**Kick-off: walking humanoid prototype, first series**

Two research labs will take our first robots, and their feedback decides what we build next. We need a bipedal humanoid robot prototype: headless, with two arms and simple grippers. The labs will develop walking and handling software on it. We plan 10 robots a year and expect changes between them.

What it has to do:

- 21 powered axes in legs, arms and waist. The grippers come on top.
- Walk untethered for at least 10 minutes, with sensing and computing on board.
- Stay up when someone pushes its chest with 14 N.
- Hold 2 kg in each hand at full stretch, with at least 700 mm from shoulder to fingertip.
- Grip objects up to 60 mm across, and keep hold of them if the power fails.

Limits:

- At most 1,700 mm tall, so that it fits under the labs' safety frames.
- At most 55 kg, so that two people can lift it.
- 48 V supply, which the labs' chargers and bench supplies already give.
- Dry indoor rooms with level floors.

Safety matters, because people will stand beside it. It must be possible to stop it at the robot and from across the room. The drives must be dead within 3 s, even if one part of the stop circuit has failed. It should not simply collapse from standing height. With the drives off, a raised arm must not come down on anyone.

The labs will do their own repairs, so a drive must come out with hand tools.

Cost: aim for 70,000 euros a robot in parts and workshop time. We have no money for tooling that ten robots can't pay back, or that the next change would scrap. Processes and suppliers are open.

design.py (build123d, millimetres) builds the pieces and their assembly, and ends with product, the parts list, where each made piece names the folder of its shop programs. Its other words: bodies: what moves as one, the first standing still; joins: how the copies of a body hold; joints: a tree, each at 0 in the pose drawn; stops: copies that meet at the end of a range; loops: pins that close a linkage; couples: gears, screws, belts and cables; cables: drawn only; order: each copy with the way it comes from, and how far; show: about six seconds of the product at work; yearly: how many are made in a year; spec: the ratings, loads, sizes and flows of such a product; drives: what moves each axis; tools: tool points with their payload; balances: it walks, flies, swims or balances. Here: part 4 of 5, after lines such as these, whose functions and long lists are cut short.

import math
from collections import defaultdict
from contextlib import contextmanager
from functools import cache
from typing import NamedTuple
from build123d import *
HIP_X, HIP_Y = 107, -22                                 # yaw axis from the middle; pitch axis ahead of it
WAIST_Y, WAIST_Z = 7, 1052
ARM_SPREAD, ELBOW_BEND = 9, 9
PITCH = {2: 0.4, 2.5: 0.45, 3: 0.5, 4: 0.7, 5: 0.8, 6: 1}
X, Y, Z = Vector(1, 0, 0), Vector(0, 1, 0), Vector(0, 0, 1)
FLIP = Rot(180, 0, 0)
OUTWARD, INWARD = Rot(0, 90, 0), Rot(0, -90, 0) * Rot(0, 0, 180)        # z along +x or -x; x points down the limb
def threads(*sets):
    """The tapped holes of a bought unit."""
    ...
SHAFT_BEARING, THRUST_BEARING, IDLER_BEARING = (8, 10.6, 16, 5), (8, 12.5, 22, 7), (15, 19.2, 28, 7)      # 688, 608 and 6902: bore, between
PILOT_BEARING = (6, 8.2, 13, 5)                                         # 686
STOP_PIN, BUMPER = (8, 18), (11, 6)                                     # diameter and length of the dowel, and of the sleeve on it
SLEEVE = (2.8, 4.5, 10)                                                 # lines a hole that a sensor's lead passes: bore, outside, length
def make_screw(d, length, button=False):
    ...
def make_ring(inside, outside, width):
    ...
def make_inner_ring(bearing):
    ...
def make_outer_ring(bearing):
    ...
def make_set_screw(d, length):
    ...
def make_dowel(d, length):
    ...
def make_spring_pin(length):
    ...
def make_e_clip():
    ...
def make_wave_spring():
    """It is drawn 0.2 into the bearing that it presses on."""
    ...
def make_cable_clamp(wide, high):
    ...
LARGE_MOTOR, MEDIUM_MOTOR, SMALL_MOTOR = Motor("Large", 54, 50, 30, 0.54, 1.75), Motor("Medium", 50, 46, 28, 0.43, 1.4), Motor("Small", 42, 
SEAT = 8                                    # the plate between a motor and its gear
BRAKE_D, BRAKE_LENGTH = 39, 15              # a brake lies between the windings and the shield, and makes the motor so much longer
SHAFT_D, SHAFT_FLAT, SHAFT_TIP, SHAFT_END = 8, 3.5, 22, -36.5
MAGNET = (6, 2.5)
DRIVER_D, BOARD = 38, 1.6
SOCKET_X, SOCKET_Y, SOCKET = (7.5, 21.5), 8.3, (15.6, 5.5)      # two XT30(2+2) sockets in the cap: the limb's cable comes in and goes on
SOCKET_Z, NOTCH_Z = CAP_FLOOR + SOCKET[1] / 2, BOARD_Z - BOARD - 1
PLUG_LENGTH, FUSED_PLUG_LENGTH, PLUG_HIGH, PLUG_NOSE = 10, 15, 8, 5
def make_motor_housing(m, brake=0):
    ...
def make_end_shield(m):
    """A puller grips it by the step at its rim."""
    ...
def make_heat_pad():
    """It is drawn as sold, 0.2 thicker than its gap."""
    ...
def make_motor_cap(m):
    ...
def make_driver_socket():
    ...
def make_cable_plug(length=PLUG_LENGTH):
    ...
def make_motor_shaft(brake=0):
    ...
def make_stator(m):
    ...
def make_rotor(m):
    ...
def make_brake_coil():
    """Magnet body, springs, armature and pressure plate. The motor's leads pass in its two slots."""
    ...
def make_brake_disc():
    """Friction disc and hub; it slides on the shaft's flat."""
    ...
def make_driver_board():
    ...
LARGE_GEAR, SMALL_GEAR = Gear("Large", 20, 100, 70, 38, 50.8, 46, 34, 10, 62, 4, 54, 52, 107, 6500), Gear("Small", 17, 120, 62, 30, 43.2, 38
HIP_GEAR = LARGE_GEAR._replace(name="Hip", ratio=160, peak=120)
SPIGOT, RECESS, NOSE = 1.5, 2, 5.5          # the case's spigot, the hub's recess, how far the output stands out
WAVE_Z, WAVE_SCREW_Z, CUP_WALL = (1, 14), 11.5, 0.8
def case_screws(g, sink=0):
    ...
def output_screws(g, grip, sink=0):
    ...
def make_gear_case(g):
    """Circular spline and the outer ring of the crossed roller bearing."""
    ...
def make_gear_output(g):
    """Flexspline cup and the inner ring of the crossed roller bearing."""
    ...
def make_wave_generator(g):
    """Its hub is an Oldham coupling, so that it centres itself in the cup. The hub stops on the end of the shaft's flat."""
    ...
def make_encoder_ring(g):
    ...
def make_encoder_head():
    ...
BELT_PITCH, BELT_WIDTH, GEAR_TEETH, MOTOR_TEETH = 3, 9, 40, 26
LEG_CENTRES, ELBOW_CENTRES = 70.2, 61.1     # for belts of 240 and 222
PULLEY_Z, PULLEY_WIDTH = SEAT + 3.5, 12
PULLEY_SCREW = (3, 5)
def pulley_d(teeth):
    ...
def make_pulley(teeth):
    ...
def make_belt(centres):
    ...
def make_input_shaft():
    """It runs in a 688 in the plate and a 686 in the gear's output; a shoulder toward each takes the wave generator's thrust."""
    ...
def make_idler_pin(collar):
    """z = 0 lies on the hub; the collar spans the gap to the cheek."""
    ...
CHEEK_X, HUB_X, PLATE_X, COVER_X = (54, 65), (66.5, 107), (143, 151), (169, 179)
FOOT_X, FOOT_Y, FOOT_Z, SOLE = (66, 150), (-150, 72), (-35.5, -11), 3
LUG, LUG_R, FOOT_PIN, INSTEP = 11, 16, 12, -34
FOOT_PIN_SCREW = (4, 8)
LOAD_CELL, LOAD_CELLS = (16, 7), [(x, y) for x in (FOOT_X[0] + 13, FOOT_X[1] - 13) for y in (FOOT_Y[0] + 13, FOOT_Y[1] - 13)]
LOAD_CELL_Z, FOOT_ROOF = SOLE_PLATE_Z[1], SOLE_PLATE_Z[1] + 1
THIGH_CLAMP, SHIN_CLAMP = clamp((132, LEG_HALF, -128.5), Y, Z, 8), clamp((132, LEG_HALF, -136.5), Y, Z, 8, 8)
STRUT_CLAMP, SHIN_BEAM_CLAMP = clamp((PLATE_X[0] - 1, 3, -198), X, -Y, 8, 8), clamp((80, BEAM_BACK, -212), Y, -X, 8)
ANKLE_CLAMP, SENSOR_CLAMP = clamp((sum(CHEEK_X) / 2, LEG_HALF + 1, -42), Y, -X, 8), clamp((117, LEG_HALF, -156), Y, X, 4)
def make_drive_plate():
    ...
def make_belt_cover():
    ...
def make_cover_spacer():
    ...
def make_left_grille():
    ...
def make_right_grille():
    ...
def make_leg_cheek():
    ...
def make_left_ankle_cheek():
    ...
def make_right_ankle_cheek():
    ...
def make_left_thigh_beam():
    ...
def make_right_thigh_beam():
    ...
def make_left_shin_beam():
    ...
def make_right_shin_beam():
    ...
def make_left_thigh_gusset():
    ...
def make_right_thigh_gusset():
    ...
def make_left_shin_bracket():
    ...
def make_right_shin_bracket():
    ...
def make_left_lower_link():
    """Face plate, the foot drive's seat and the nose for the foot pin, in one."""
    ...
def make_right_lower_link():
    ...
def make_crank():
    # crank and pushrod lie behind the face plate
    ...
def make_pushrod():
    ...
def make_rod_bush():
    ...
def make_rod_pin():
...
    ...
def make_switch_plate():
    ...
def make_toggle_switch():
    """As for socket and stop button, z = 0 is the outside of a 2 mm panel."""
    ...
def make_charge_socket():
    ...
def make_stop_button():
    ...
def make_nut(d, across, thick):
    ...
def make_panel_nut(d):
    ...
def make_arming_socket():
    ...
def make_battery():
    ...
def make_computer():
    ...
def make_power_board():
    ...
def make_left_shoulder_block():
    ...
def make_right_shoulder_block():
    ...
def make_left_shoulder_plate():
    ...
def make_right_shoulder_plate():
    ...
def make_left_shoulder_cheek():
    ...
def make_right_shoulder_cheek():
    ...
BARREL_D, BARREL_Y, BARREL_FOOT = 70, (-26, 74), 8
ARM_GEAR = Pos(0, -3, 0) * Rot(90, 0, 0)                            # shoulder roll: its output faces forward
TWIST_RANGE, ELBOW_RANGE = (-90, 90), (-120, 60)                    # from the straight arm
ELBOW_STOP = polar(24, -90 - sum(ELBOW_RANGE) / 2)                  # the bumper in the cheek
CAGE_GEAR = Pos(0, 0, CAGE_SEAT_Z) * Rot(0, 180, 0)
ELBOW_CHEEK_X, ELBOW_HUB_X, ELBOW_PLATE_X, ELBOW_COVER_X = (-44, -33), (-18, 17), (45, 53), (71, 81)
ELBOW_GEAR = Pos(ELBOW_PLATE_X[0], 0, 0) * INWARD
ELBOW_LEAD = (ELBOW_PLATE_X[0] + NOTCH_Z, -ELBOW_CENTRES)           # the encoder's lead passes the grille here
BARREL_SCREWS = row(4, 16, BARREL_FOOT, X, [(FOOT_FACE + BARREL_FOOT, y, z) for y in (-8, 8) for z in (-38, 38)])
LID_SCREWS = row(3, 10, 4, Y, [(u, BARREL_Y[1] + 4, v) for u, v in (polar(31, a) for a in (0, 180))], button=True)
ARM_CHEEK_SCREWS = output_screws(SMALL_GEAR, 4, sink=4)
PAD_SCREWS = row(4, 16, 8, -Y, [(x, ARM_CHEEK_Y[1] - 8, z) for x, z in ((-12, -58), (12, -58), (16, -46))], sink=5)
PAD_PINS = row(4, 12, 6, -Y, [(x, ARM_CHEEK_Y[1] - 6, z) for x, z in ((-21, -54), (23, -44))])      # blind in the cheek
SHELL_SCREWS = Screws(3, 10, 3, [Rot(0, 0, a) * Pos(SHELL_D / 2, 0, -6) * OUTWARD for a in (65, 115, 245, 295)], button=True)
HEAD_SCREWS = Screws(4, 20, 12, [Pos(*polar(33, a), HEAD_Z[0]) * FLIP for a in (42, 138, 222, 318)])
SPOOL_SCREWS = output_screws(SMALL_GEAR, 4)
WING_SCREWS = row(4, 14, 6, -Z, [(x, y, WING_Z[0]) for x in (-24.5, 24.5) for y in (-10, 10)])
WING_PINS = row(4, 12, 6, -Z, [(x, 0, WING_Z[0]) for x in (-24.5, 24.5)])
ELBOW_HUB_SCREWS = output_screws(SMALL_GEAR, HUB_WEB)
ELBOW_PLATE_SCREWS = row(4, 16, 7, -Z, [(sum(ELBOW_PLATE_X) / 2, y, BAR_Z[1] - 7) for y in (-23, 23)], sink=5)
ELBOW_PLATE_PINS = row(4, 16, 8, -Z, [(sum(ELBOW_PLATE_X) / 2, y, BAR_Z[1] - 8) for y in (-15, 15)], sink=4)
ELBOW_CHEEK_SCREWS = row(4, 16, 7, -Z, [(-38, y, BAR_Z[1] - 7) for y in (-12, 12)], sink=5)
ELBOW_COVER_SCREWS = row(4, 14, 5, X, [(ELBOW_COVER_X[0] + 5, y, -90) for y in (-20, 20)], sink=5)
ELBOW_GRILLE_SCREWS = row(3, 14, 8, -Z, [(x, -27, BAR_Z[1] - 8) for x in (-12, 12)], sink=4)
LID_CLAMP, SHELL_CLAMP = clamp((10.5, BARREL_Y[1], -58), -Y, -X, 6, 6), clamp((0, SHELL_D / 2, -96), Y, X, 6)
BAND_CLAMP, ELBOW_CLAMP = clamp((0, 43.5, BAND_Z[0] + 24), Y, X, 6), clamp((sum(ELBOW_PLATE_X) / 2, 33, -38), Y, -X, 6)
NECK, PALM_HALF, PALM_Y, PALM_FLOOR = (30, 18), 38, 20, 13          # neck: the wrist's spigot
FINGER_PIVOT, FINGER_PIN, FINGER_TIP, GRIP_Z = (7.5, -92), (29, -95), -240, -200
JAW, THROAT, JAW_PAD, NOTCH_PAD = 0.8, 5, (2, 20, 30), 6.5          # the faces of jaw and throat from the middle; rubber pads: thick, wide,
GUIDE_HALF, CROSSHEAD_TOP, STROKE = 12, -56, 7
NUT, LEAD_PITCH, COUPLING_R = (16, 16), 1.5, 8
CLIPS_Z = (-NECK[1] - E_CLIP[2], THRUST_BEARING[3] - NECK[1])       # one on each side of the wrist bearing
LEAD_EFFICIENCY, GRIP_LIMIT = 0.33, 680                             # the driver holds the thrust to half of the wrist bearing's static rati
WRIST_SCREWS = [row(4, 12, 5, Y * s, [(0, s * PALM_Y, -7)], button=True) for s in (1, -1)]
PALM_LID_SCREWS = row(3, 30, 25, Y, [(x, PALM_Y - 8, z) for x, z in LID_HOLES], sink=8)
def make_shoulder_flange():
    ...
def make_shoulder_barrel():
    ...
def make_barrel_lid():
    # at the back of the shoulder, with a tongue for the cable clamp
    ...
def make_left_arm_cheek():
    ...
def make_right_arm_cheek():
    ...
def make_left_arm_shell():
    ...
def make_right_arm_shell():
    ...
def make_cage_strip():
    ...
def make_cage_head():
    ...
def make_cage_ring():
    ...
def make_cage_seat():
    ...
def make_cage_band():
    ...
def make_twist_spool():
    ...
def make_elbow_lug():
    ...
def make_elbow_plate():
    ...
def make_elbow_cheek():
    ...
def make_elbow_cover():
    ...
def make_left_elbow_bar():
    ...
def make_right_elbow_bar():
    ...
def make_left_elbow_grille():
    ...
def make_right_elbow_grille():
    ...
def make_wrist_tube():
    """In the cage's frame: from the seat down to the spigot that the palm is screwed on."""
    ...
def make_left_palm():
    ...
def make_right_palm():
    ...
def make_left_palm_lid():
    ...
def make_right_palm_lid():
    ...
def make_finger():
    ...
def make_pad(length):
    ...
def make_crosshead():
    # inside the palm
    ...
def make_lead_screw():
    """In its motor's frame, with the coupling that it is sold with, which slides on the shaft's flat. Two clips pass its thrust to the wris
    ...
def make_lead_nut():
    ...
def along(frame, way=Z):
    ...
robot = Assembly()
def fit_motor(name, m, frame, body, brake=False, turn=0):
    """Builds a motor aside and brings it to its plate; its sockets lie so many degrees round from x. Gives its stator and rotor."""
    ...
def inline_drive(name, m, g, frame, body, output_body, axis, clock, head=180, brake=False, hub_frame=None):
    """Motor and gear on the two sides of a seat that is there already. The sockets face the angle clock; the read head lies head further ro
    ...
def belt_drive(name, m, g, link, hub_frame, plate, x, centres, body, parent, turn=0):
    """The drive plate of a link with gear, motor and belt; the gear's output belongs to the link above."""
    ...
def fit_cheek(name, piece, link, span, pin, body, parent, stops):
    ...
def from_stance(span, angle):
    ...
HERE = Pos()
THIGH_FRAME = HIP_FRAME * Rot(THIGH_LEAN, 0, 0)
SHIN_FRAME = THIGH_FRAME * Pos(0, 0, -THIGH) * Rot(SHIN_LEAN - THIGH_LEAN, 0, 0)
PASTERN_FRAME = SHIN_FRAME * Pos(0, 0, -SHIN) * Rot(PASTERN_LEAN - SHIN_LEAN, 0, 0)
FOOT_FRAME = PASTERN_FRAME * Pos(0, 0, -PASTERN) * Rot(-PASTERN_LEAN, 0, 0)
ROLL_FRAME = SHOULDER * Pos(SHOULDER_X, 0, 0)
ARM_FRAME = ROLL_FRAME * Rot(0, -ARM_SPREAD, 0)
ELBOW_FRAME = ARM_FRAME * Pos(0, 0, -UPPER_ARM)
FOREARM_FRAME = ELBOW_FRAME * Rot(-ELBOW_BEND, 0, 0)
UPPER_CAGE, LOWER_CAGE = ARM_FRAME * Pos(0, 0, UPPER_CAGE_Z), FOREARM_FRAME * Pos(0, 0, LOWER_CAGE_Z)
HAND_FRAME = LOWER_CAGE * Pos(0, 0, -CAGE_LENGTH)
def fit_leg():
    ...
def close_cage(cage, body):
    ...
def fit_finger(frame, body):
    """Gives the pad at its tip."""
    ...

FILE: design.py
def fit_gripper():
    down, front, seat = along(HAND_FRAME, -Z), along(HAND_FRAME, -Y), LOWER_CAGE * CAGE_GEAR
    motor_frame, half_turn, tips = seat * Pos(0, 0, -SEAT) * Rot(0, 0, 90), Rot(0, 0, 180), []
    robot.put("Cage ring", LOWER_CAGE, "forearm", down, 40)
    with robot.group("gripper drive", down, 100):
        robot.put("Cage seat", seat, "forearm")
        motor = fit_motor("gripper", SMALL_MOTOR, motor_frame, "forearm")
        screw = robot.put("Lead screw", motor_frame, "gripper rotor", down)
        robot.put("E-clip", HAND_FRAME * Pos(0, 0, CLIPS_Z[1]), "gripper rotor", along(HAND_FRAME, -X), 20, snap=screw)
        with robot.group("wrist", down, 150):
            tube = robot.put("Wrist tube", LOWER_CAGE, "forearm")
            rings = robot.bearing(608, HAND_FRAME * Pos(0, 0, -NECK[1]), "gripper rotor", "forearm", down)
        robot.screw(case_screws(SMALL_GEAR), seat, "forearm")
        robot.put("E-clip", HAND_FRAME * Pos(0, 0, CLIPS_Z[0]), "gripper rotor", along(HAND_FRAME, -X), 20, snap=screw)
    robot.joins.append([rings[1], tube, "press"])
    close_cage(LOWER_CAGE, "forearm")
    with robot.group("hand", down, 90):
        palm = robot.put("Left palm", HAND_FRAME, "forearm")
        with robot.group("fingers", front, 40):
            crosshead = robot.put("Crosshead", HAND_FRAME, "crosshead")
            nut = robot.put("Lead nut", HAND_FRAME * Pos(0, 0, CROSSHEAD_TOP - NUT[1]), "crosshead", -down, glue=crosshead)
            for name, turn in (("outer finger", Pos()), ("inner finger", half_turn)):
                tips.append(fit_finger(HAND_FRAME * turn, name))
                robot.put("Dowel 4x24", HAND_FRAME * turn * Pos(FINGER_PIN[0], 12, FINGER_PIN[1]) * Rot(90, 0, 0), "crosshead", front, 30, press=crosshead)
        for s in (1, -1):
            robot.put("Dowel 5x40", HAND_FRAME * Pos(s * FINGER_PIVOT[0], PALM_Y, FINGER_PIVOT[1]) * Rot(90, 0, 0), "forearm", front, 45, press=palm)
        robot.put("Left palm lid", HAND_FRAME, "forearm", front, 20)
        robot.screw(PALM_LID_SCREWS, HAND_FRAME, "forearm")
    for screws in WRIST_SCREWS:
        robot.screw(screws, HAND_FRAME, "forearm")
    grip = robot.sided("gripper")
    robot.joints.append({"name": grip, "type": "slide", "on": robot.sided("forearm"), "moves": robot.sided("crosshead"), "at": robot.vector((HAND_FRAME * Pos(0, 0, CROSSHEAD_TOP - 10)).position),
                         "axis": robot.vector(-down), "range": [0, STROKE]})
    robot.stops += [{"joint": grip, "at": 0, "between": tips}, {"joint": grip, "at": STROKE, "between": [crosshead, palm]}]
    robot.couples.append({"follows": robot.sided("gripper rotor"), "drive": grip, "ratio": robot.side * 360 / LEAD_PITCH, "between": [screw, nut], "unit": True})
    robot.drives.append({"joint": grip, "by": list(motor), "rated": int(SMALL_MOTOR.rated * 2000 * math.pi / LEAD_PITCH * LEAD_EFFICIENCY), "peak": GRIP_LIMIT, "speed": 17, "brake": False})      # the screw locks itself
    for name, turn in (("outer finger", Pos()), ("inner finger", half_turn)):
        frame = HAND_FRAME * turn
        robot.hinge(name, "forearm", name, frame * Pos(FINGER_PIVOT[0], 0, FINGER_PIVOT[1]) * Rot(90, 0, 0))
        robot.loops.append({"between": [robot.sided(name), robot.sided("crosshead")], "type": "slot", "at": robot.vector((frame * Pos(FINGER_PIN[0], 0, FINGER_PIN[1])).position), "axis": robot.vector(front),
                            "along": robot.vector(along(frame, Vector(FINGER_PIN[0] - FINGER_PIVOT[0], 0, FINGER_PIN[1] - FINGER_PIVOT[1]).normalized()))})
    robot.tools.append({"on": palm, "at": robot.vector((HAND_FRAME * Pos(0, 0, GRIP_Z)).position), "payload_kg": 2})


def fit_arm():
    with robot.group("shoulder drive", X, 90):
        robot.put("Left shoulder plate", SHOULDER, "torso")
        inline_drive("shoulder pitch", LARGE_MOTOR, HIP_GEAR, SHOULDER * PITCH_GEAR, "torso", "shoulder", SHOULDER * OUTWARD, 0, PITCH_HEAD, brake=True)
        robot.put("Left shoulder block", SHOULDER, "torso", -X)
        robot.clamp(SHOULDER_CLAMP, SHOULDER, "torso")
    robot.screw(BLOCK_SCREWS, SHOULDER, "torso")
    cheek = robot.put("Left shoulder cheek", SHOULDER, "torso", X)
    robot.put("Lead sleeve", SHOULDER * Pos(SHOULDER_CHEEK_X[0] - 3.5, *SHOULDER_LEAD) * OUTWARD, "torso", X, 12, glue=cheek)
    for screws in (COLLAR_SCREWS, CHEEK_TOP_SCREWS):
        robot.screw(screws, SHOULDER, "torso")
    with robot.group("shoulder flange", X):
        flange = robot.put("Shoulder flange", SHOULDER * Pos(FLANGE_X[0], 0, 0) * OUTWARD, "shoulder")
        for s, length in ((1, 24), (-1, 16)):
            robot.put(f"Dowel {KEY_PIN}x{length}", SHOULDER * Pos(FLANGE_X[1] + BARREL_FOOT, 0, s * KEY_PIN_R) * INWARD, "shoulder", X, 30, press=flange)
    robot.screw(FLANGE_SCREWS, SHOULDER * PITCH_GEAR, "shoulder")
    robot.hinge("shoulder pitch", "torso", "shoulder", SHOULDER * Pos(FLANGE_X[0], 0, 0) * OUTWARD, SHOULDER_PITCH_RANGE)
    roll_axis, down, out = ROLL_FRAME * ARM_GEAR, along(ARM_FRAME, -Z), along(ARM_FRAME, X)
    with robot.group("shoulder barrel", X):
        robot.put("Shoulder barrel", ROLL_FRAME, "shoulder")
        inline_drive("shoulder roll", MEDIUM_MOTOR, SMALL_GEAR, roll_axis, "shoulder", "upper arm", roll_axis, -90, brake=True, hub_frame=ARM_FRAME * ARM_GEAR)
        robot.put("Barrel lid", ROLL_FRAME, "shoulder", Y)
        robot.screw(LID_SCREWS, ROLL_FRAME, "shoulder")
        robot.clamp(LID_CLAMP, ROLL_FRAME, "shoulder")
    robot.screw(BARREL_SCREWS, ROLL_FRAME, "shoulder")
    robot.hinge("shoulder roll", "shoulder", "upper arm", roll_axis, from_stance((-10, 120), ARM_SPREAD))
    with robot.group("arm", down, 60):
        with robot.group("twist drive"):
            robot.put("Cage seat", UPPER_CAGE * CAGE_GEAR, "upper arm")
            inline_drive("arm twist", SMALL_MOTOR, SMALL_GEAR, UPPER_CAGE * CAGE_GEAR, "upper arm", "elbow", UPPER_CAGE * CAGE_GEAR, 90)
        robot.put("Cage ring", UPPER_CAGE, "upper arm", -down, 40)
        robot.put("Cage head", UPPER_CAGE, "upper arm", -down, 40)
        close_cage(UPPER_CAGE, "upper arm")
        robot.put("Left arm shell", ARM_FRAME, "upper arm", -down, 40)
        robot.screw(SHELL_SCREWS, UPPER_CAGE, "upper arm")
        robot.clamp(SHELL_CLAMP, ARM_FRAME, "upper arm")
        robot.clamp(BAND_CLAMP, UPPER_CAGE, "upper arm")
        spool = robot.put("Twist spool", UPPER_CAGE, "elbow", down, 70)
        robot.screw(SPOOL_SCREWS, UPPER_CAGE * CAGE_GEAR, "elbow")
        lug = robot.put("Elbow lug", ELBOW_FRAME, "elbow", down)
        robot.pin(WING_PINS, ELBOW_FRAME, "elbow", lug, spool)
        robot.screw(WING_SCREWS, ELBOW_FRAME, "elbow")
        robot.hinge("arm twist", "upper arm", "elbow", UPPER_CAGE * CAGE_GEAR, TWIST_RANGE)
        with robot.group("elbow drive", out):
            belt_drive("elbow", SMALL_MOTOR, SMALL_GEAR, FOREARM_FRAME, ELBOW_FRAME, "Elbow plate", ELBOW_PLATE_X[0], ELBOW_CENTRES, "forearm", "elbow")
            robot.clamp(ELBOW_CLAMP, FOREARM_FRAME, "forearm")
        robot.screw(ELBOW_HUB_SCREWS, ELBOW_FRAME * ELBOW_GEAR, "elbow")
        pin = robot.put("Elbow pin", ELBOW_FRAME * Pos(ELBOW_HUB_X[0], 0, 0) * INWARD, "elbow", -out, press=lug)
        fit_cheek("elbow", "Elbow cheek", FOREARM_FRAME, ELBOW_CHEEK_X, pin, "forearm", "elbow", [ELBOW_STOP])
        below = along(FOREARM_FRAME, -Z)
        with robot.group("elbow bar", below):
            bar = robot.put("Left elbow bar", FOREARM_FRAME, "forearm")
            grille = robot.put("Left elbow grille", FOREARM_FRAME, "forearm", -below)
            robot.put("Lead sleeve", FOREARM_FRAME * Pos(ELBOW_LEAD[0], -22.5, ELBOW_LEAD[1]) * Rot(90, 0, 0), "forearm", along(FOREARM_FRAME, -Y), 12, glue=grille)
            robot.screw(ELBOW_GRILLE_SCREWS, FOREARM_FRAME, "forearm")
        robot.pin(ELBOW_PLATE_PINS, FOREARM_FRAME, "forearm", bar, robot.last("Elbow plate"))
        for screws in (ELBOW_PLATE_SCREWS, ELBOW_CHEEK_SCREWS):
            robot.screw(screws, FOREARM_FRAME, "forearm")
        robot.hinge("elbow", "elbow", "forearm", FOREARM_FRAME * OUTWARD, from_stance(ELBOW_RANGE, -ELBOW_BEND))
        robot.put("Cage head", LOWER_CAGE, "forearm", below)
        robot.screw(HEAD_SCREWS, LOWER_CAGE, "forearm")
        fit_gripper()
        robot.put("Elbow cover", FOREARM_FRAME, "forearm", out)
        robot.screw(ELBOW_COVER_SCREWS, FOREARM_FRAME, "forearm")
    robot.pin(PAD_PINS, ARM_FRAME, "upper arm", robot.last("Left arm shell"))
    robot.put("Left arm cheek", ARM_FRAME, "upper arm", -Y)
    robot.screw(ARM_CHEEK_SCREWS, ARM_FRAME * ARM_GEAR, "upper arm")
    robot.screw(PAD_SCREWS, ARM_FRAME, "upper arm")


def both_hands():
    for robot.side in (1, -1):
        yield
    robot.side = 1


def fit_stop_post(screw, body):
    robot.put("Stop post", screw.places[0] * Pos(0, 0, -STOP_POST[2]), body, along(screw.places[0]), 30)
    robot.screw(screw, HERE, body)


def fit_pelvis():
    robot.put("Pelvis tray", HERE, "pelvis")
    robot.put("Inertial sensor", HERE, "pelvis", Z)
    robot.screw(IMU_SCREWS, HERE, "pelvis")
    for _ in both_hands():
        with robot.group("hip and leg", X, 100):
            fit_leg()
        robot.screw(TRAY_SCREWS, HERE, "pelvis")
    with robot.group("waist drive", Z, 100):
        seat = robot.put("Waist seat", HERE, "pelvis")
        robot.put("Lead sleeve", Pos(*WAIST_LEAD, WAIST_Z + 1 - SLEEVE[2]), "pelvis", Z, 12, glue=seat)
        inline_drive("waist", LARGE_MOTOR, LARGE_GEAR, WAIST_GEAR, "pelvis", "torso", WAIST_GEAR, 180, 90)
    robot.screw(both_sides(SEAT_SCREWS), HERE, "pelvis")
    robot.hinge("waist", "pelvis", "torso", WAIST_GEAR, WAIST_RANGE)
    for _ in both_hands():
        fit_stop_post(SEAT_POST_SCREW, "pelvis")
        robot.put("Hip arch", HERE, "pelvis", -Y, 80)
        for screws in (ARCH_SCREWS, ARCH_TOP_SCREW):
            robot.screw(screws, HERE, "pelvis")
        robot.put("Left rear housing", HERE, "pelvis", Y)
        robot.screw(REAR_SCREWS, HERE, "pelvis")


def fit_upright(side, *saddles):
    robot.side = side
    robot.put("Upright", HERE, "torso")
    for saddle in saddles:
        robot.clamp(saddle, HERE, "torso")
    robot.side = 1


def fit_back_panel():
    robot.put("Back panel", HERE, "torso")
    robot.put("Stop button", on_panel(0, STOP_Z) * Pos(0, 0, 2), "torso", Y)
    robot.put("Panel nut M22", on_panel(0, STOP_Z) * FLIP, "torso", -Y)
    for piece, place, screws, way in (("Stop receiver", RECEIVER, RECEIVER_SCREWS, Y), ("Brake resistor", (0, RESISTOR_Z), RESISTOR_SCREWS, -Y),
                                      *(("Contactor", (x, STOP_Z), CONTACTOR_SCREWS, -Y) for x in (CONTACTOR_X, -CONTACTOR_X))):
        robot.put(piece, on_panel(*place), "torso", way)
        robot.screw(screws, on_panel(*place), "torso")
    robot.step([robot.copy("Nut M3", on_panel(0, RESISTOR_Z) * place * Pos(0, 0, -RESISTOR_SCREWS.grip) * FLIP, "torso") for place in RESISTOR_SCREWS.places], Y, 20)


def fit_torso():
    with robot.group("torso base", Z):
        robot.put("Torso base", HERE, "torso")
        fit_stop_post(BASE_POST_SCREW, "torso")
    robot.screw(BASE_OUTPUT_SCREWS, WAIST_GEAR, "torso")
    with robot.group("torso frame", Z, 140):
        fit_upright(1, LEG_CLAMP)
        with robot.group("torso computer", -X, 40):
            robot.put("Computer shelf", HERE, "torso")
            robot.put("Computer", HERE, "torso", Z)
            robot.screw(COMPUTER_SCREWS, HERE, "torso")
            robot.put("Bay wall", HERE, "torso", -Y)
            robot.screw(BAY_WALL_SCREWS, HERE, "torso")
        with robot.group("torso board", -X, 40):
            robot.put("Board shelf", HERE, "torso")
            robot.step([robot.copy("Board spacer", Pos(x, y + POWER_BOARD_Y, SHELVES[1] + SHELF), "torso") for x, y in BOARD_HOLES], Z, 20)
            robot.put("Power board", POWER_FRAME, "torso", Z)
            robot.screw(BOARD_SCREWS, HERE, "torso")
        with robot.group("torso bay", -Y):
            frame = robot.put("Bay frame", HERE, "torso")
            with robot.group("torso camera", -Y):
                robot.put("Camera box", HERE, "torso")
                robot.put("Depth camera", HERE, "torso", Y)
                robot.screw(CAMERA_SCREWS, HERE, "torso")
            robot.screw(both_sides(CAMERA_BOX_SCREWS), HERE, "torso")
        with robot.group("torso tube", -X, 20):
            tube = robot.put("Chest tube", Pos(0, *ROLLER) * OUTWARD, "torso")
            for s, turn in ((1, OUTWARD), (-1, INWARD)):
                robot.put("Tube plug", Pos(s * UPRIGHT_X[0], *ROLLER) * turn, "torso", X * s, 20, glue=tube)
        robot.put("Tie rod", Pos(0, *TIE) * OUTWARD, "torso", -X, 20)
        for (y, z), turn in zip(RAILS, (0, 180)):
            robot.put("Chest rail", Pos(0, y, z) * Rot(0, 0, turn), "torso", -X, 20)
        with robot.group("torso side", -X):
            fit_upright(-1, LEG_CLAMP, WAIST_CLAMP)
        for screws in (*SHELF_SCREWS, BAY_SCREWS, *RAIL_SCREWS, ROLLER_SCREW, TIE_SCREW):
            robot.screw(both_sides(screws), HERE, "torso")
    robot.screw(both_sides(BASE_SCREWS), HERE, "torso")
    for x in (-PLUG_X, PLUG_X):
        robot.put("Arming socket", Pos(x, -45, BAY_Z[0] + 20), "torso", Z, 20, glue=frame)       # set in potting
    robot.put("Top beam", HERE, "torso", Z)
    robot.screw(both_sides(BEAM_SCREWS), HERE, "torso")
    with robot.group("torso switches", X):
        robot.put("Switch plate", HERE, "torso")
        for piece, d, z in (*(("Toggle switch", 6, z) for z in SWITCHES), ("Charge socket", 8, JACK_Z)):
            place = Pos(UPRIGHT_X[1] + 2, SWITCH_Y, z) * OUTWARD
            robot.put(piece, place, "torso", -X)
            robot.put(f"Panel nut M{d}", place, "torso", X)
    robot.screw(SWITCH_PLATE_SCREWS, HERE, "torso")
    with robot.group("torso back", Y):
        fit_back_panel()
    robot.screw(both_sides(PANEL_SCREWS), HERE, "torso")
    for _ in both_hands():
        robot.put("Beam cap", Pos(BEAM_X, *BEAM_CAP) * OUTWARD, "torso", X)
        robot.screw(BEAM_CAP_SCREW, HERE, "torso")
        fit_arm()
    robot.put("Battery", HERE, "torso", Y, 110)
    robot.screw(both_sides(BATTERY_SCREWS), HERE, "torso")


fit_pelvis()
fit_torso()

# ---------------------------------------------------------------- cables
TRUNK, BRANCH, POWER, WIRE = (8, "black rubber"), (6, "black rubber"), (4, "black rubber"), (3, "black rubber")
SENSOR, FOOT_LEAD, THIN_WIRE = (2, "copper"), (4, "bronze"), (2.5, "black rubber")
PLUG_PATHS = {"shoulder roll": (-19 * Z, 70 * X), "waist": (-8 * X, -14 * Z, 30 * X, 110 * Y)}      # from the socket outward, where a plug can't go in straight


def plug(drive, which, way, fused=False):
    """Puts a plug into one of a driver's two sockets; way is 1 where the cable leaves it, -1 where it arrives."""
    body, rear = robot.motors[drive]
    place = rear * Pos(0, which * SOCKET_Y, 0)
    robot.put("Fused plug" if fused else "Cable plug", place, body, along(rear, X), PLUG_NOSE + 3, press=robot.sockets[robot.sided(drive), which])
    if drive in PLUG_PATHS:
        robot.steps[-1] = {"put": robot.steps[-1]["put"], "path": [robot.vector(move) for move in PLUG_PATHS[drive]]}
    return body, place, (SOCKET_X[1] + (FUSED_PLUG_LENGTH if fused else PLUG_LENGTH), 0, SOCKET_Z), X * way


def via(body, frame, *points):
    return [(body, frame, point) for point in points]


def held(body, frame, saddle, lane=0, way=-Z):
    return body, frame, tuple(saddle.lane(lane)), way


def header(name, way=1, dy=0, side=1):
    x, y = POWER_HEADERS[name]
    z, out = (-10, -Z) if name in HANGING_HEADERS else (BOARD + 10, Z)
    return "torso", POWER_FRAME, (side * x, y + dy, z), out * way


def notch(drive):
    """Where a sensor's lead reaches the driver, opposite the sockets."""
    return *robot.motors[drive], (1 - DRIVER_D / 2, 0, NOTCH_Z), X


def read_head(drive, g, head=180):
    body, rear = robot.motors[drive]
    brake = BRAKE_LENGTH * drive.startswith("shoulder")
    return body, rear * Rot(0, 0, head), (g.output / 2 + 9.5, 0, brake + SEAT + g.length - NOSE + 1.4), X


def belt_read_head(body, link, g, x):
    return body, link, (x - g.length + NOSE - 1.4, -g.output / 2 - 9.5, 0), -Y


def down_to_flange(name, lane, in_torso, waist_loop, roll_loop, yaw_loop):
    """The way of a trunk from the power board, with a loop for each of waist, hip roll and hip yaw."""
    return (header(name), *in_torso, held("torso", HERE, LEG_CLAMP, lane + 1), *waist_loop, held("pelvis", HERE, PELVIS_CLAMP, lane), *roll_loop,
            held("hip", HERE, OUTER_POST_CLAMP, lane), *yaw_loop, held("hip bracket", HIP_FRAME, FLANGE_CLAMP, 1 - lane))

def wire_leg():
    robot.cable(*BRANCH, header("hip"), *via("torso", HERE, (78, 18, 1182)), held("torso", HERE, LEG_CLAMP),
                *via("torso", HERE, (76, 21, 1104), (81, 19, 1086), (113, 11, 1071)), *via("pelvis", HERE, (132, 29, 1059), (128, 36, 1037), (115, 27, 1026)), held("pelvis", OBLIQUE, RING_CLAMP, 0, Z),
                *via("pelvis", HERE, (100, -55, 1054)), plug("hip roll", -1, -1))
    robot.cable(*BRANCH, plug("hip roll", 1, 1), *via("pelvis", HERE, (114, -57, 1053)), held("pelvis", OBLIQUE, RING_CLAMP, 1),
                *via("pelvis", HERE, (114, 27, 1016)), *via("hip", HERE, (95, 40, 1000)), held("hip", HERE, INNER_POST_CLAMP),
                *via("hip", HERE, (70, 33, 925), (83, 51, 917), (106, 53, 927)), plug("hip yaw", 1, -1))
    if robot.side < 0:
        upper, lower, front = (via("thigh", THIGH_FRAME, (205, 31, -16), (216, 35, -71), (188, 37, -110)), via("thigh", THIGH_FRAME, (120, 53, -110), (173, 50, -118), (194, 26, -133), (179, 2, -157)),
                               via("thigh", THIGH_FRAME, (190, 4, -5), (206, -25, -71), (204, -31, -122), (185, -23, -152)))
    else:
        upper, lower, front = (via("thigh", THIGH_FRAME, (208, 37, -21), (213, 42, -78), (186, 41, -110)), via("thigh", THIGH_FRAME, (119, 55, -110), (169, 57, -123), (192, 28, -142), (181, 9, -156)),
                               via("thigh", THIGH_FRAME, (191, 25, -24), (205, 23, -82), (205, 6, -130), (183, -7, -156)))
    robot.cable(*TRUNK, *down_to_flange("thigh", 0, via("torso", HERE, (77, 26, 1196)),
                                        via("torso", HERE, (77, 29, 1102), (84, 25, 1077), (101, -9, 1061)) + via("pelvis", HERE, (87, -31, 1063), (62, -30, 1068), (49, -7, 1068), (54, 18, 1052)),
                                        via("pelvis", HERE, (68, 35, 997)) + via("hip", HERE, (124, 61, 1006), (152, 40, 1001)),
                                        via("hip", HERE, (159, 9, 922)) + via("hip bracket", HIP_FRAME, (173, 10, 106), (185, 11, 88))),
                *upper, held("thigh", THIGH_FRAME, THIGH_CLAMP, 0, -X), *via("thigh", THIGH_FRAME, (107, 33, -115)), plug("hip pitch", -1, -1))
    robot.cable(*TRUNK, plug("hip pitch", 1, 1), *lower, held("thigh", THIGH_FRAME, STRUT_CLAMP), *via("thigh", THIGH_FRAME, (155, 6, -230)),
                *via("shin", SHIN_FRAME, (181, 35, -22), (172, 43, -99), (154, 40, -114)), held("shin", SHIN_FRAME, SHIN_CLAMP, 1, -X), *via("shin", SHIN_FRAME, (107, 34, -114)), plug("knee", -1, -1))
    robot.cable(*TRUNK, *down_to_flange("shin", 1, via("torso", HERE, (77, 35, 1192)),
                                        via("torso", HERE, (78, 38, 1094), (88, 31, 1072), (107, 4, 1065)) + via("pelvis", HERE, (99, -21, 1073), (75, -26, 1079), (56, -9, 1077), (56, 27, 1053)),
                                        via("pelvis", HERE, (80, 54, 983)) + via("hip", HERE, (144, 56, 1000), (158, 43, 990)),
                                        via("hip", HERE, (161, 26, 932)) + via("hip bracket", HIP_FRAME, (180, 7, 111), (186, 2, 91))),
                *front, held("thigh", THIGH_FRAME, STRUT_CLAMP, 1), *via("thigh", THIGH_FRAME, (164, 3, -238)), *via("shin", SHIN_FRAME, (182, 26, -10), (189, 36, -74), (160, 38, -120)),
                held("shin", SHIN_FRAME, SHIN_CLAMP, 0, -X), *via("shin", SHIN_FRAME, (104, 38, -127), (78, 33, -151)), held("shin", SHIN_FRAME, SHIN_BEAM_CLAMP),
                *via("shin", SHIN_FRAME, (59, 67, -276)), *via("lower link", PASTERN_FRAME, (53, 66, 20)), held("lower link", PASTERN_FRAME, ANKLE_CLAMP),
                *via("lower link", PASTERN_FRAME, (44, 45, -67), (48, 63, -85), (70, 70, -94), (93, 56, -87)), plug("ankle", -1, -1))
    robot.cable(*BRANCH, plug("ankle", 1, 1), *via("lower link", PASTERN_FRAME, (100, 51, -67), (146, 60, -127)), plug("foot crank", 1, -1))
    cells = [Vector(x, y, FOOT_ROOF + 2.5) for x, y in LOAD_CELLS]
    for first, second in ((1, 0), (0, 2), (2, 3)):
        way = (cells[second] - cells[first]).normalized()
        robot.cable(*WIRE, *(("foot", FOOT_FRAME, tuple(cells[k] + way * s * LOAD_CELL[0] / 2), way) for k, s in ((first, 1), (second, -1))))
    robot.cable(*FOOT_LEAD, ("foot", FOOT_FRAME, (*LOAD_CELLS[-1], LOAD_CELL_Z + LOAD_CELL[1]), Z), ("foot", FOOT_FRAME, (*LOAD_CELLS[-1], FOOT_Z[1]), Z),
                *via("foot", FOOT_FRAME, (124, 72, 20), (113, 64, 31)), held("lower link", PASTERN_FRAME, SENSOR_CLAMP, 0, Z), *via("lower link", PASTERN_FRAME, (123, 58, -88), (143, 83, -23)),
                *via("shin", SHIN_FRAME, (155, 59, -261), (142, 43, -224)), held("shin", SHIN_FRAME, SENSOR_CLAMP, 0, Z), *via("shin", SHIN_FRAME, (112, 45, -123)), plug("knee", 1, -1, fused=True))
    robot.cable(*SENSOR, read_head("hip roll", HIP_GEAR), *via("pelvis", OBLIQUE, (0, -38, -44), (0, -44, -29), (0, -35, 3), (0, -32, 11)), ("pelvis", OBLIQUE, (*CONE_LEAD, CONE_TOP - 4), Z),
                *via("pelvis", OBLIQUE, (-1, -29, 34)), notch("hip roll"))
    robot.cable(*SENSOR, read_head("hip yaw", HIP_GEAR), *via("hip", HERE, (HIP_X, -45, 857), (HIP_X, -46, 880), (HIP_X, -36, 915)), notch("hip yaw"))
    robot.cable(*SENSOR, read_head("foot crank", SMALL_GEAR, -60), *via("lower link", PASTERN_FRAME, (83, 20, -96), (109, 15, -95), (124, 1, -100), (134, -23, -115), (135, -26, -121), (148, -26, -130)),
                notch("foot crank"))
    for drive, body, link in (("hip pitch", "thigh", THIGH_FRAME), ("knee", "shin", SHIN_FRAME)):
        robot.cable(*SENSOR, belt_read_head(body, link, LARGE_GEAR, PLATE_X[0]), *via(body, link, (110, -43, -10), (109, -35, -24), (111, -26, -28), (109, -21, -35), (102, -20, -48)), notch(drive))
    robot.cable(*SENSOR, belt_read_head("lower link", PASTERN_FRAME, LARGE_GEAR, PLATE_X[0]), *via("lower link", PASTERN_FRAME, (109, -47, -12), (106, -50, -35), (102, -32, -68)), notch("ankle"))


def wire_arm():
    robot.cable(*BRANCH, header("arm"), *via("torso", HERE, (74, -5, 1324)), plug("shoulder pitch", -1, -1))
    robot.cable(*BRANCH, plug("shoulder pitch", 1, 1), *via("torso", SHOULDER, (77, 17, -50), (79, 57, -53), (105, 70, -59)), held("torso", SHOULDER, SHOULDER_CLAMP, 0, X),
                *via("torso", SHOULDER, (188, 85, -61), (209, 150, -67)), *via("shoulder", ROLL_FRAME, (-8, 157, -100), (5, 98, -114)), held("shoulder", ROLL_FRAME, LID_CLAMP, 1, Z), plug("shoulder roll", -1, -1))
    robot.cable(*BRANCH, plug("shoulder roll", 1, 1), held("shoulder", ROLL_FRAME, LID_CLAMP), *via("shoulder", ROLL_FRAME, (12, 91, -88)),
                *via("upper arm", ARM_FRAME, (19, 113, -78), (30, 101, -55), (19, 64, -58)),
                held("upper arm", ARM_FRAME, SHELL_CLAMP), *via("upper arm", ARM_FRAME, (7, 53, -122), (8, 48, -138)), plug("arm twist", 1, -1))
    robot.cable(*BRANCH, plug("arm twist", -1, 1), *via("upper arm", ARM_FRAME, (-6, 53, -154), (2, 60, -187)), held("upper arm", UPPER_CAGE, BAND_CLAMP),
                *via("upper arm", ARM_FRAME, (-6, 75, -288)), *via("elbow", ELBOW_FRAME, (9, 109, 24), (37, 106, 9)), *via("forearm", FOREARM_FRAME, (51, 61, 3)), held("forearm", FOREARM_FRAME, ELBOW_CLAMP),
                *via("forearm", FOREARM_FRAME, (41, 47, -64), (29, 57, -73), (7, 53, -73)), plug("elbow", -1, -1))
    robot.cable(*BRANCH, plug("elbow", 1, 1), *via("forearm", FOREARM_FRAME, (-3, 62, -69), (-7, 60, -114)), plug("gripper", -1, -1))
    robot.cable(*SENSOR, read_head("shoulder pitch", LARGE_GEAR, PITCH_HEAD), *via("torso", SHOULDER, (172, -13, -41)), ("torso", SHOULDER, (SHOULDER_CHEEK_X[0], *SHOULDER_LEAD), -X),
                *via("torso", SHOULDER, (136, -16, -39), (118, -28, -18), (109, -27, 11), (98, -9, 30), (90, -3, 31)), notch("shoulder pitch"))
    robot.cable(*SENSOR, read_head("shoulder roll", SMALL_GEAR), *via("shoulder", ROLL_FRAME, (0, -24, 40), (-1, -5, 46), (-5, 48, 43), (-3, 59, 37)), notch("shoulder roll"))
    robot.cable(*SENSOR, read_head("arm twist", SMALL_GEAR), *via("upper arm", ARM_FRAME, (-1, -39, -217), (-1, -41, -196), (0, -33, -162)), notch("arm twist"))
    robot.cable(*SENSOR, belt_read_head("forearm", FOREARM_FRAME, SMALL_GEAR, ELBOW_PLATE_X[0]), *via("forearm", FOREARM_FRAME, (20, -38, -8), (18, -38, -19), (2, -42, -55)),
                ("forearm", FOREARM_FRAME, (ELBOW_LEAD[0], -32, ELBOW_LEAD[1]), Y), notch("elbow"))


def wire_torso():
    side, top, computer, terminals = BATTERY[0] / 2, BAY_Z[0] + 34, SHELVES[0] + SHELF + COMPUTER[2], TORSO_Y[1] - CONTACTOR[1]
    for x in (-3.6, 3.6):
        robot.cable(*POWER, ("torso", HERE, (x, 78, BASE_Z[1] + BATTERY[2]), Z), *via("torso", HERE, (x, 76, 1259)), ("torso", POWER_FRAME, (x, POWER_BOARD[1] / 2, BOARD + 4), -Y))
    for _ in both_hands():
        robot.cable(*POWER, ("torso", HERE, (CONTACTOR_X - 8, terminals, STOP_Z), -Y), *via("torso", HERE, (32, -1, 1320), (13, 1, 1304)), header("contactor", -1, 3.6))
        robot.cable(*POWER, ("torso", HERE, (CONTACTOR_X + 8, terminals, STOP_Z), -Y), *via("torso", HERE, (48, -2, 1321), (18, -1, 1303)), header("contactor", -1, -3.6))
        robot.cable(*WIRE, ("torso", HERE, (CONTACTOR_X, terminals, STOP_Z - 12), -Y), *via("torso", HERE, (42, 1, 1306)), header("coil", -1))
        robot.cable(*THIN_WIRE, ("torso", HERE, (PLUG_X, -45, BAY_Z[0] + 8), -Z),
                    *via("torso", HERE, (61, -39, 1100), (64, -29, 1101), (67, -26, 1117), (64, -30, 1190), (66, -31, 1238), (44, -30, 1256), (16, -39, 1279), (4, -29, 1287)), header("arming", -1))
    robot.cable(7, "black rubber", ("torso", HERE, (-PLUG_X, -45, top), Z), *via("torso", HERE, (-46, -45, 1168), (0, -45, 1184), (46, -45, 1168)), ("torso", HERE, (PLUG_X, -45, top), -Z))
    robot.side = -1
    robot.cable(*BRANCH, header("waist", side=-1), *via("torso", HERE, (75, 0, 1201)), held("torso", HERE, WAIST_CLAMP), *via("torso", HERE, (78, -4, 1103), (92, 2, 1060), (99, -12, 1051)),
                *via("pelvis", HERE, (90, -30, 1048), (69, -31, 1051), (54, -8, 1048)), held("pelvis", HERE, WALL_CLAMP), *via("pelvis", HERE, (52, -2, 1016), (42, -2, 1000)),
                ("pelvis", HERE, (SOCKET_X[1] + PLUG_LENGTH, WAIST_Y - SOCKET_Y, WAIST_Z - SEAT + SOCKET_Z), -X))
    robot.side = 1
    plug("waist", 1, -1)
    robot.cable(*WIRE, plug("waist", -1, 1, fused=True), *via("pelvis", HERE, (-49, 20, 991), (-47, 34, 973), (-25, 42, 957), (-4, 33, 948)), ("pelvis", HERE, (0, 22, WALL_Z[0] + 8), -Y))
    robot.cable(*SENSOR, read_head("waist", LARGE_GEAR, 90), *via("pelvis", HERE, (0, -30, 1085)), ("pelvis", HERE, (*WAIST_LEAD, WAIST_Z - SEAT / 2), -Z),
                *via("pelvis", HERE, (4, -31, 1027), (32, -14, 1012), (30, 5, 1004)), notch("waist"))
    robot.cable(5, "black rubber", header("computer"), *via("torso", HERE, (18, -21, 1297), (18, -41, 1287)), ("torso", HERE, (POWER_HEADERS["computer"][0], -35, computer), -Z))
    robot.cable(*WIRE, ("torso", HERE, (CAMERA_X, CAMERA_Y[0] + 29.5, LENS_Z), Y), *via("torso", HERE, (-18, -34, 1271)), ("torso", HERE, (-36, -35, computer), -Z))
    robot.cable(*WIRE, ("torso", HERE, (0, TORSO_Y[1] - 22, STOP_Z), -Y), *via("torso", HERE, (-5, 28, 1320), (-20, 27, 1301)), header("stop", -1))
    robot.cable(*WIRE, ("torso", HERE, (RECEIVER[0], TORSO_Y[1] - 3, RECEIVER[1]), -Y), *via("torso", HERE, (51, 45, 1291), (33, 37, 1288)), header("radio", -1))
    robot.cable(*WIRE, ("torso", HERE, (-25, TORSO_Y[1] - 8, RESISTOR_Z), -X), *via("torso", HERE, (-40, 49, 1283)), header("resistor", -1))
    robot.cable(*THIN_WIRE, ("torso", HERE, (UPRIGHT_X[1] - 12, SWITCH_Y, SWITCHES[0]), -X),
                *via("torso", HERE, (70, -28, 1171), (70, -29, 1190), (71, -29, 1235), (70, -38, 1272), (70, -36, 1282), (69, -27, 1285)), header("switch 1", -1))
    robot.cable(*THIN_WIRE, ("torso", HERE, (UPRIGHT_X[1] - 12, SWITCH_Y, SWITCHES[1]), -X), *via("torso", HERE, (71, -27, 1152), (68, -34, 1176), (68, -35, 1245), (60, -35, 1283), (49, -26, 1288)),
                header("switch 2", -1))
    robot.cable(*THIN_WIRE, ("torso", HERE, (UPRIGHT_X[1] - 12, SWITCH_Y, JACK_Z), -X), *via("torso", HERE, (69, -29, 1123), (76, -26, 1105), (78, 1, 1118)), ("torso", HERE, (side, 2, 1120), -X))


for _ in both_hands():
    wire_leg()
    wire_arm()
wire_torso()


def copies(name, piece):
    return [place * piece for place in robot.places[name]]


if __name__ == "__main__":
    assembly = Compound(children=[
        *copies("Pelvis tray", make_pelvis_tray()),  # Pelvis tray
        *copies("Inertial sensor", make_imu()),  # Inertial sensor
        *copies("Left hip ring", make_left_hip_ring()),  # Left hip ring
        *copies("Large motor housing", make_motor_housing(LARGE_MOTOR)),  # Large motor housing
        *copies("Large stator", make_stator(LARGE_MOTOR)),  # Large stator
        *copies("Motor shaft", make_motor_shaft()),  # Motor shaft
        *copies("Large rotor", make_rotor(LARGE_MOTOR)),  # Large rotor
        *copies("Encoder magnet", make_ring(0, *MAGNET)),  # Encoder magnet
        *copies("Wave spring", make_wave_spring()),  # Wave spring
        *copies("Large end shield", make_end_shield(LARGE_MOTOR)),  # Large end shield
        *copies("Heat pad", make_heat_pad()),  # Heat pad
        *copies("Driver board", make_driver_board()),  # Driver board
        *copies("Large motor cap", make_motor_cap(LARGE_MOTOR)),  # Large motor cap
        *copies("Driver socket", make_driver_socket()),  # Driver socket
        *copies("Hip wave generator", make_wave_generator(HIP_GEAR)),  # Hip wave generator
        *copies("Hip gear case", make_gear_case(HIP_GEAR)),  # Hip gear case
        *copies("Hip gear output", make_gear_output(HIP_GEAR)),  # Hip gear output
        *copies("Large encoder ring", make_encoder_ring(LARGE_GEAR)),  # Large encoder ring
        *copies("Encoder head", make_encoder_head()),  # Encoder head
        *copies("Hip cone", make_hip_cone()),  # Hip cone
        *copies("Lead sleeve", make_ring(*SLEEVE)),  # Lead sleeve
        *copies("Hip cowl", make_hip_cowl()),  # Hip cowl
        *copies("Hip link", make_hip_link()),  # Hip link
        *copies("Left hip lug", make_left_hip_lug()),  # Left hip lug
        *copies("Left hip flange", make_left_hip_flange()),  # Left hip flange
        *copies("Yaw seat", make_yaw_seat()),  # Yaw seat
        *copies("Small motor housing", make_motor_housing(SMALL_MOTOR)),  # Small motor housing
        *copies("Small stator", make_stator(SMALL_MOTOR)),  # Small stator
        *copies("Small rotor", make_rotor(SMALL_MOTOR)),  # Small rotor
        *copies("Small end shield", make_end_shield(SMALL_MOTOR)),  # Small end shield
        *copies("Small motor cap", make_motor_cap(SMALL_MOTOR)),  # Small motor cap
        *copies("Idler pin", make_idler_pin(HUB_X[0] - CHEEK_X[1])),  # Idler pin
        *copies("Drive plate", make_drive_plate()),  # Drive plate
        *copies("Input shaft", make_input_shaft()),  # Input shaft
        *copies("Large wave generator", make_wave_generator(LARGE_GEAR)),  # Large wave generator
        *copies("Large gear case", make_gear_case(LARGE_GEAR)),  # Large gear case
        *copies("Large gear output", make_gear_output(LARGE_GEAR)),  # Large gear output
        *copies("Pulley 40T", make_pulley(GEAR_TEETH)),  # Pulley 40T
        *copies("Pulley 26T", make_pulley(MOTOR_TEETH)),  # Pulley 26T
        *copies("Leg belt", make_belt(LEG_CENTRES)),  # Leg belt
        *copies("Left grille", make_left_grille()),  # Left grille
        *copies("Left thigh beam", make_left_thigh_beam()),  # Left thigh beam
        *copies("Left thigh gusset", make_left_thigh_gusset()),  # Left thigh gusset
        *copies("Cover spacer", make_cover_spacer()),  # Cover spacer
        *copies("Belt cover", make_belt_cover()),  # Belt cover
        *copies("Leg cheek", make_leg_cheek()),  # Leg cheek
        *copies("Bumper", make_ring(STOP_PIN[0], *BUMPER)),  # Bumper
        *copies("Left shin beam", make_left_shin_beam()),  # Left shin beam
        *copies("Left shin bracket", make_left_shin_bracket()),  # Left shin bracket
        *copies("Left lower link", make_left_lower_link()),  # Left lower link
        *copies("Foot bush", make_foot_bush()),  # Foot bush
        *copies("Medium motor housing", make_motor_housing(MEDIUM_MOTOR)),  # Medium motor housing
        *copies("Medium stator", make_stator(MEDIUM_MOTOR)),  # Medium stator
        *copies("Medium rotor", make_rotor(MEDIUM_MOTOR)),  # Medium rotor
        *copies("Medium end shield", make_end_shield(MEDIUM_MOTOR)),  # Medium end shield
        *copies("Medium motor cap", make_motor_cap(MEDIUM_MOTOR)),  # Medium motor cap
        *copies("Small wave generator", make_wave_generator(SMALL_GEAR)),  # Small wave generator
        *copies("Small gear case", make_gear_case(SMALL_GEAR)),  # Small gear case
        *copies("Small gear output", make_gear_output(SMALL_GEAR)),  # Small gear output
        *copies("Small encoder ring", make_encoder_ring(SMALL_GEAR)),  # Small encoder ring
        *copies("Crank", make_crank()),  # Crank
        *copies("Left ankle cheek", make_left_ankle_cheek()),  # Left ankle cheek
        *copies("Left foot", make_left_foot()),  # Left foot
        *copies("Load cell", make_load_cell()),  # Load cell
        *copies("Grommet", make_grommet()),  # Grommet
        *copies("Sole plate", make_sole_plate()),  # Sole plate
        *copies("Sole", make_sole()),  # Sole
        *copies("Pushrod", make_pushrod()),  # Pushrod
        *copies("Rod bush", make_rod_bush()),  # Rod bush
        *copies("Rod pin", make_rod_pin()),  # Rod pin
        *copies("Yaw post", make_yaw_post()),  # Yaw post
        *copies("Yaw strap", make_yaw_strap()),  # Yaw strap
        *copies("Pelvis wall", make_pelvis_wall()),  # Pelvis wall
        *copies("Right hip ring", make_right_hip_ring()),  # Right hip ring
        *copies("Right hip lug", make_right_hip_lug()),  # Right hip lug
        *copies("Right hip flange", make_right_hip_flange()),  # Right hip flange
        *copies("Right grille", make_right_grille()),  # Right grille
        *copies("Right thigh beam", make_right_thigh_beam()),  # Right thigh beam
        *copies("Right thigh gusset", make_right_thigh_gusset()),  # Right thigh gusset
        *copies("Right shin beam", make_right_shin_beam()),  # Right shin beam
        *copies("Right shin bracket", make_right_shin_bracket()),  # Right shin bracket
        *copies("Right lower link", make_right_lower_link()),  # Right lower link
        *copies("Right ankle cheek", make_right_ankle_cheek()),  # Right ankle cheek
        *copies("Right foot", make_right_foot()),  # Right foot
        *copies("Waist seat", make_waist_seat()),  # Waist seat
        *copies("Stop post", make_ring(*STOP_POST)),  # Stop post
        *copies("Hip arch", make_hip_arch()),  # Hip arch
        *copies("Left rear housing", make_left_rear_housing()),  # Left rear housing
        *copies("Right rear housing", make_right_rear_housing()),  # Right rear housing
        *copies("Torso base", make_torso_base()),  # Torso base
        *copies("Upright", make_upright()),  # Upright
        *copies("Computer shelf", make_shelf(0)),  # Computer shelf
        *copies("Computer", make_computer()),  # Computer
        *copies("Bay wall", make_bay_wall()),  # Bay wall
        *copies("Board shelf", make_shelf(1)),  # Board shelf
        *copies("Board spacer", make_ring(3.2, 6, STANDOFF)),  # Board spacer
        *copies("Power board", make_power_board()),  # Power board
        *copies("Bay frame", make_bay_frame()),  # Bay frame
        *copies("Camera box", make_camera_box()),  # Camera box
        *copies("Depth camera", make_depth_camera()),  # Depth camera
        *copies("Chest tube", make_chest_tube()),  # Chest tube
        *copies("Tube plug", make_tube_plug()),  # Tube plug
        *copies("Tie rod", make_tie_rod()),  # Tie rod
        *copies("Chest rail", make_chest_rail()),  # Chest rail
        *copies("Arming socket", make_arming_socket()),  # Arming socket
        *copies("Top beam", make_top_beam()),  # Top beam
        *copies("Switch plate", make_switch_plate()),  # Switch plate
        *copies("Toggle switch", make_toggle_switch()),  # Toggle switch
        *copies("Panel nut M6", make_panel_nut(6)),  # Panel nut M6
        *copies("Charge socket", make_charge_socket()),  # Charge socket
        *copies("Panel nut M8", make_panel_nut(8)),  # Panel nut M8
        *copies("Back panel", make_back_panel()),  # Back panel
        *copies("Stop button", make_stop_button()),  # Stop button
        *copies("Panel nut M22", make_panel_nut(22)),  # Panel nut M22
        *copies("Stop receiver", make_stop_receiver()),  # Stop receiver
        *copies("Brake resistor", make_brake_resistor()),  # Brake resistor
        *copies("Contactor", make_contactor()),  # Contactor
        *copies("Beam cap", make_beam_cap()),  # Beam cap
        *copies("Left shoulder plate", make_left_shoulder_plate()),  # Left shoulder plate
        *copies("Large brake housing", make_motor_housing(LARGE_MOTOR, BRAKE_LENGTH)),  # Large brake housing
        *copies("Brake shaft", make_motor_shaft(BRAKE_LENGTH)),  # Brake shaft
        *copies("Brake disc", make_brake_disc()),  # Brake disc
        *copies("Brake coil", make_brake_coil()),  # Brake coil
        *copies("Left shoulder block", make_left_shoulder_block()),  # Left shoulder block
        *copies("Left shoulder cheek", make_left_shoulder_cheek()),  # Left shoulder cheek
        *copies("Shoulder flange", make_shoulder_flange()),  # Shoulder flange
        *copies("Shoulder barrel", make_shoulder_barrel()),  # Shoulder barrel
        *copies("Medium brake housing", make_motor_housing(MEDIUM_MOTOR, BRAKE_LENGTH)),  # Medium brake housing
        *copies("Barrel lid", make_barrel_lid()),  # Barrel lid
        *copies("Cage seat", make_cage_seat()),  # Cage seat
        *copies("Cage ring", make_cage_ring()),  # Cage ring
        *copies("Cage head", make_cage_head()),  # Cage head
        *copies("Cage band", make_cage_band()),  # Cage band
        *copies("Cage strip", make_cage_strip()),  # Cage strip
        *copies("Left arm shell", make_left_arm_shell()),  # Left arm shell
        *copies("Twist spool", make_twist_spool()),  # Twist spool
        *copies("Elbow lug", make_elbow_lug()),  # Elbow lug
        *copies("Elbow plate", make_elbow_plate()),  # Elbow plate
        *copies("Elbow belt", make_belt(ELBOW_CENTRES)),  # Elbow belt
        *copies("Elbow pin", make_idler_pin(ELBOW_HUB_X[0] - ELBOW_CHEEK_X[1])),  # Elbow pin
        *copies("Elbow cheek", make_elbow_cheek()),  # Elbow cheek
        *copies("Left elbow bar", make_left_elbow_bar()),  # Left elbow bar
        *copies("Left elbow grille", make_left_elbow_grille()),  # Left elbow grille
        *copies("Lead screw", make_lead_screw()),  # Lead screw
        *copies("Wrist tube", make_wrist_tube()),  # Wrist tube
        *copies("Left palm", make_left_palm()),  # Left palm
        *copies("Crosshead", make_crosshead()),  # Crosshead
        *copies("Lead nut", make_lead_nut()),  # Lead nut
        *copies("Finger", make_finger()),  # Finger
        *copies("Jaw pad", make_pad(JAW_PAD[2])),  # Jaw pad
        *copies("Notch pad", make_pad(NOTCH_PAD)),  # Notch pad
        *copies("Left palm lid", make_left_palm_lid()),  # Left palm lid
        *copies("Elbow cover", make_elbow_cover()),  # Elbow cover
        *copies("Left arm cheek", make_left_arm_cheek()),  # Left arm cheek
        *copies("Right shoulder plate", make_right_shoulder_plate()),  # Right shoulder plate
        *copies("Right shoulder block", make_right_shoulder_block()),  # Right shoulder block
        *copies("Right shoulder cheek", make_right_shoulder_cheek()),  # Right shoulder cheek
        *copies("Right arm shell", make_right_arm_shell()),  # Right arm shell
        *copies("Right elbow bar", make_right_elbow_bar()),  # Right elbow bar
        *copies("Right elbow grille", make_right_elbow_grille()),  # Right elbow grille
        *copies("Right palm", make_right_palm()),  # Right palm
        *copies("Right palm lid", make_right_palm_lid()),  # Right palm lid
        *copies("Right arm cheek", make_right_arm_cheek()),  # Right arm cheek
        *copies("Battery", make_battery()),  # Battery
        *copies("Cable plug", make_cable_plug()),  # Cable plug
        *copies("Fused plug", make_cable_plug(FUSED_PLUG_LENGTH)),  # Fused plug
        *copies("Screw M3x10", make_screw(3, 10)),  # Screw M3x10
        *copies("Cable clamp 12x6", make_cable_clamp(12, 6)),  # Cable clamp 12x6
        *copies("Button screw M3x8", make_screw(3, 8, True)),  # Button screw M3x8
        *copies("Bearing 688 inner ring", make_inner_ring(SHAFT_BEARING)),  # Bearing 688 inner ring
        *copies("Bearing 688 outer ring", make_outer_ring(SHAFT_BEARING)),  # Bearing 688 outer ring
        *copies("Screw M2x10", make_screw(2, 10)),  # Screw M2x10
        *copies("Set screw M3x5", make_set_screw(*PULLEY_SCREW)),  # Set screw M3x5
        *copies("Screw M4x16", make_screw(4, 16)),  # Screw M4x16
        *copies("Button screw M3x10", make_screw(3, 10, True)),  # Button screw M3x10
        *copies("Dowel 8x24", make_dowel(8, 24)),  # Dowel 8x24
        *copies("Cable clamp 16x8", make_cable_clamp(16, 8)),  # Cable clamp 16x8
        *copies("Screw M4x12", make_screw(4, 12)),  # Screw M4x12
        *copies("Spring pin 4x16", make_spring_pin(16)),  # Spring pin 4x16
        *copies("Screw M5x16", make_screw(5, 16)),  # Screw M5x16
        *copies("Bearing 686 inner ring", make_inner_ring(PILOT_BEARING)),  # Bearing 686 inner ring
        *copies("Bearing 686 outer ring", make_outer_ring(PILOT_BEARING)),  # Bearing 686 outer ring
        *copies("Screw M3x14", make_screw(3, 14)),  # Screw M3x14
        *copies("Spring pin 4x12", make_spring_pin(12)),  # Spring pin 4x12
        *copies("Screw M5x12", make_screw(5, 12)),  # Screw M5x12
        *copies("Screw M4x45", make_screw(4, 45)),  # Screw M4x45
        *copies("Bearing 6902 inner ring", make_inner_ring(IDLER_BEARING)),  # Bearing 6902 inner ring
        *copies("Bearing 6902 outer ring", make_outer_ring(IDLER_BEARING)),  # Bearing 6902 outer ring
        *copies("Dowel 8x18", make_dowel(8, 18)),  # Dowel 8x18
        *copies("Screw M4x14", make_screw(4, 14)),  # Screw M4x14
        *copies("Dowel 12x80", make_dowel(FOOT_PIN, 80)),  # Dowel 12x80
        *copies("Set screw M4x8", make_set_screw(*FOOT_PIN_SCREW)),  # Set screw M4x8
        *copies("Cable clamp 8x8", make_cable_clamp(8, 8)),  # Cable clamp 8x8
        *copies("Cable clamp 4x4", make_cable_clamp(4, 4)),  # Cable clamp 4x4
        *copies("Button screw M4x16", make_screw(4, 16, True)),  # Button screw M4x16
        *copies("Cable clamp 6x6", make_cable_clamp(6, 6)),  # Cable clamp 6x6
        *copies("Screw M6x16", make_screw(6, 16)),  # Screw M6x16
        *copies("Screw M5x20", make_screw(5, 20)),  # Screw M5x20
        *copies("Screw M5x40", make_screw(5, 40)),  # Screw M5x40
        *copies("Screw M5x30", make_screw(5, 30)),  # Screw M5x30
        *copies("Cable clamp 22x8", make_cable_clamp(22, 8)),  # Cable clamp 22x8
        *copies("Screw M3x8", make_screw(3, 8)),  # Screw M3x8
        *copies("Screw M3x12", make_screw(3, 12)),  # Screw M3x12
        *copies("Button screw M3x16", make_screw(3, 16, True)),  # Button screw M3x16
        *copies("Button screw M4x10", make_screw(4, 10, True)),  # Button screw M4x10
        *copies("Nut M3", make_nut(3, 5.5, 2.4)),  # Nut M3
        *copies("Button screw M4x12", make_screw(4, 12, True)),  # Button screw M4x12
        *copies("Screw M5x60", make_screw(5, 60)),  # Screw M5x60
        *copies("Dowel 6x24", make_dowel(6, 24)),  # Dowel 6x24
        *copies("Dowel 6x16", make_dowel(6, 16)),  # Dowel 6x16
        *copies("Screw M4x20", make_screw(4, 20)),  # Screw M4x20
        *copies("E-clip", make_e_clip()),  # E-clip
        *copies("Bearing 608 inner ring", make_inner_ring(THRUST_BEARING)),  # Bearing 608 inner ring
        *copies("Bearing 608 outer ring", make_outer_ring(THRUST_BEARING)),  # Bearing 608 outer ring
        *copies("Dowel 4x24", make_dowel(4, 24)),  # Dowel 4x24
        *copies("Dowel 5x40", make_dowel(5, 40)),  # Dowel 5x40
        *copies("Screw M3x30", make_screw(3, 30)),  # Screw M3x30
    ])

# ---------------------------------------------------------------- materials and bought parts
SATIN = "anodised aluminium"
MADE = {
    ("aluminium 7075-T6", SATIN): ["Drive plate", "Leg cheek", "Left ankle cheek", "Left thigh beam", "Left shin beam", "Left lower link", "Left hip lug", "Left hip ring", "Hip link", "Crank", "Pushrod",
                                   "Shoulder barrel", "Left arm cheek", "Elbow lug", "Elbow plate", "Finger", "Crosshead", "Sole plate"],
    ("stainless steel 303", "stainless steel"): ["Motor shaft", "Brake shaft", "Input shaft", "Idler pin", "Elbow pin", "Stop post"],
    ("alloy steel 42CrMo4", "blackened steel"): ["Rod pin"],
    ("phosphor bronze", "bronze"): ["Foot bush"],
    ("PA12", "dark grey plastic"): ["Large motor cap", "Medium motor cap", "Small motor cap", "Hip cowl"],
    ("rubber", "black rubber"): ["Sole", "Jaw pad", "Notch pad"],
    ("FR4", "green"): ["Driver board", "Power board"],
}


def bought(name, grams, finish, material="steel", **more):
    return {"bought": name, "grams": grams, "finish": finish, "material": material, **more}

def set_screw_thread(radius, z):
    return [{"male": False, "d": PULLEY_SCREW[0], "pitch": PITCH[PULLEY_SCREW[0]], "from": [radius, 0, z], "to": [SHAFT_FLAT, 0, z]}]


def gear_parts(g, grams):
    unit = f"strain wave reducer size {g.size}, {g.ratio}:1, {g.rated} N m rated, {g.peak} N m peak: long-cup set with Oldham hub, built to order into a crossed roller output bearing with lip seal"
    return {f"{g.name} gear case": bought(unit, grams[0], "steel", threads=threads(case_screws(g))),
            f"{g.name} gear output": bought(unit, grams[1], "steel", threads=threads(output_screws(g, 4))),
            f"{g.name} wave generator": bought(unit, grams[2], "steel", threads=set_screw_thread(9, WAVE_SCREW_Z))}


def motor_parts(m, grams):
    unit = f"frameless brushless motor {m.stator} x 14, 48 V, {m.rated} N m rated, {m.peak} N m peak, with thermistor"
    return {f"{m.name} stator": bought(unit, grams[0], "copper"), f"{m.name} rotor": bought(unit, grams[1], "blackened steel")}


def pulley(teeth, grams):
    return bought(f"timing pulley HTD 3M, {teeth} teeth, for 9 mm belt, D bore 8", grams, "aluminium", "aluminium", threads=set_screw_thread(pulley_d(teeth) / 2, PULLEY_WIDTH / 2))


def fine_thread(d, male, z0, z1):
    return [{"male": male, "d": d, "pitch": PANEL_NUTS[d][0], "from": [0, 0, z0], "to": [0, 0, z1]}]
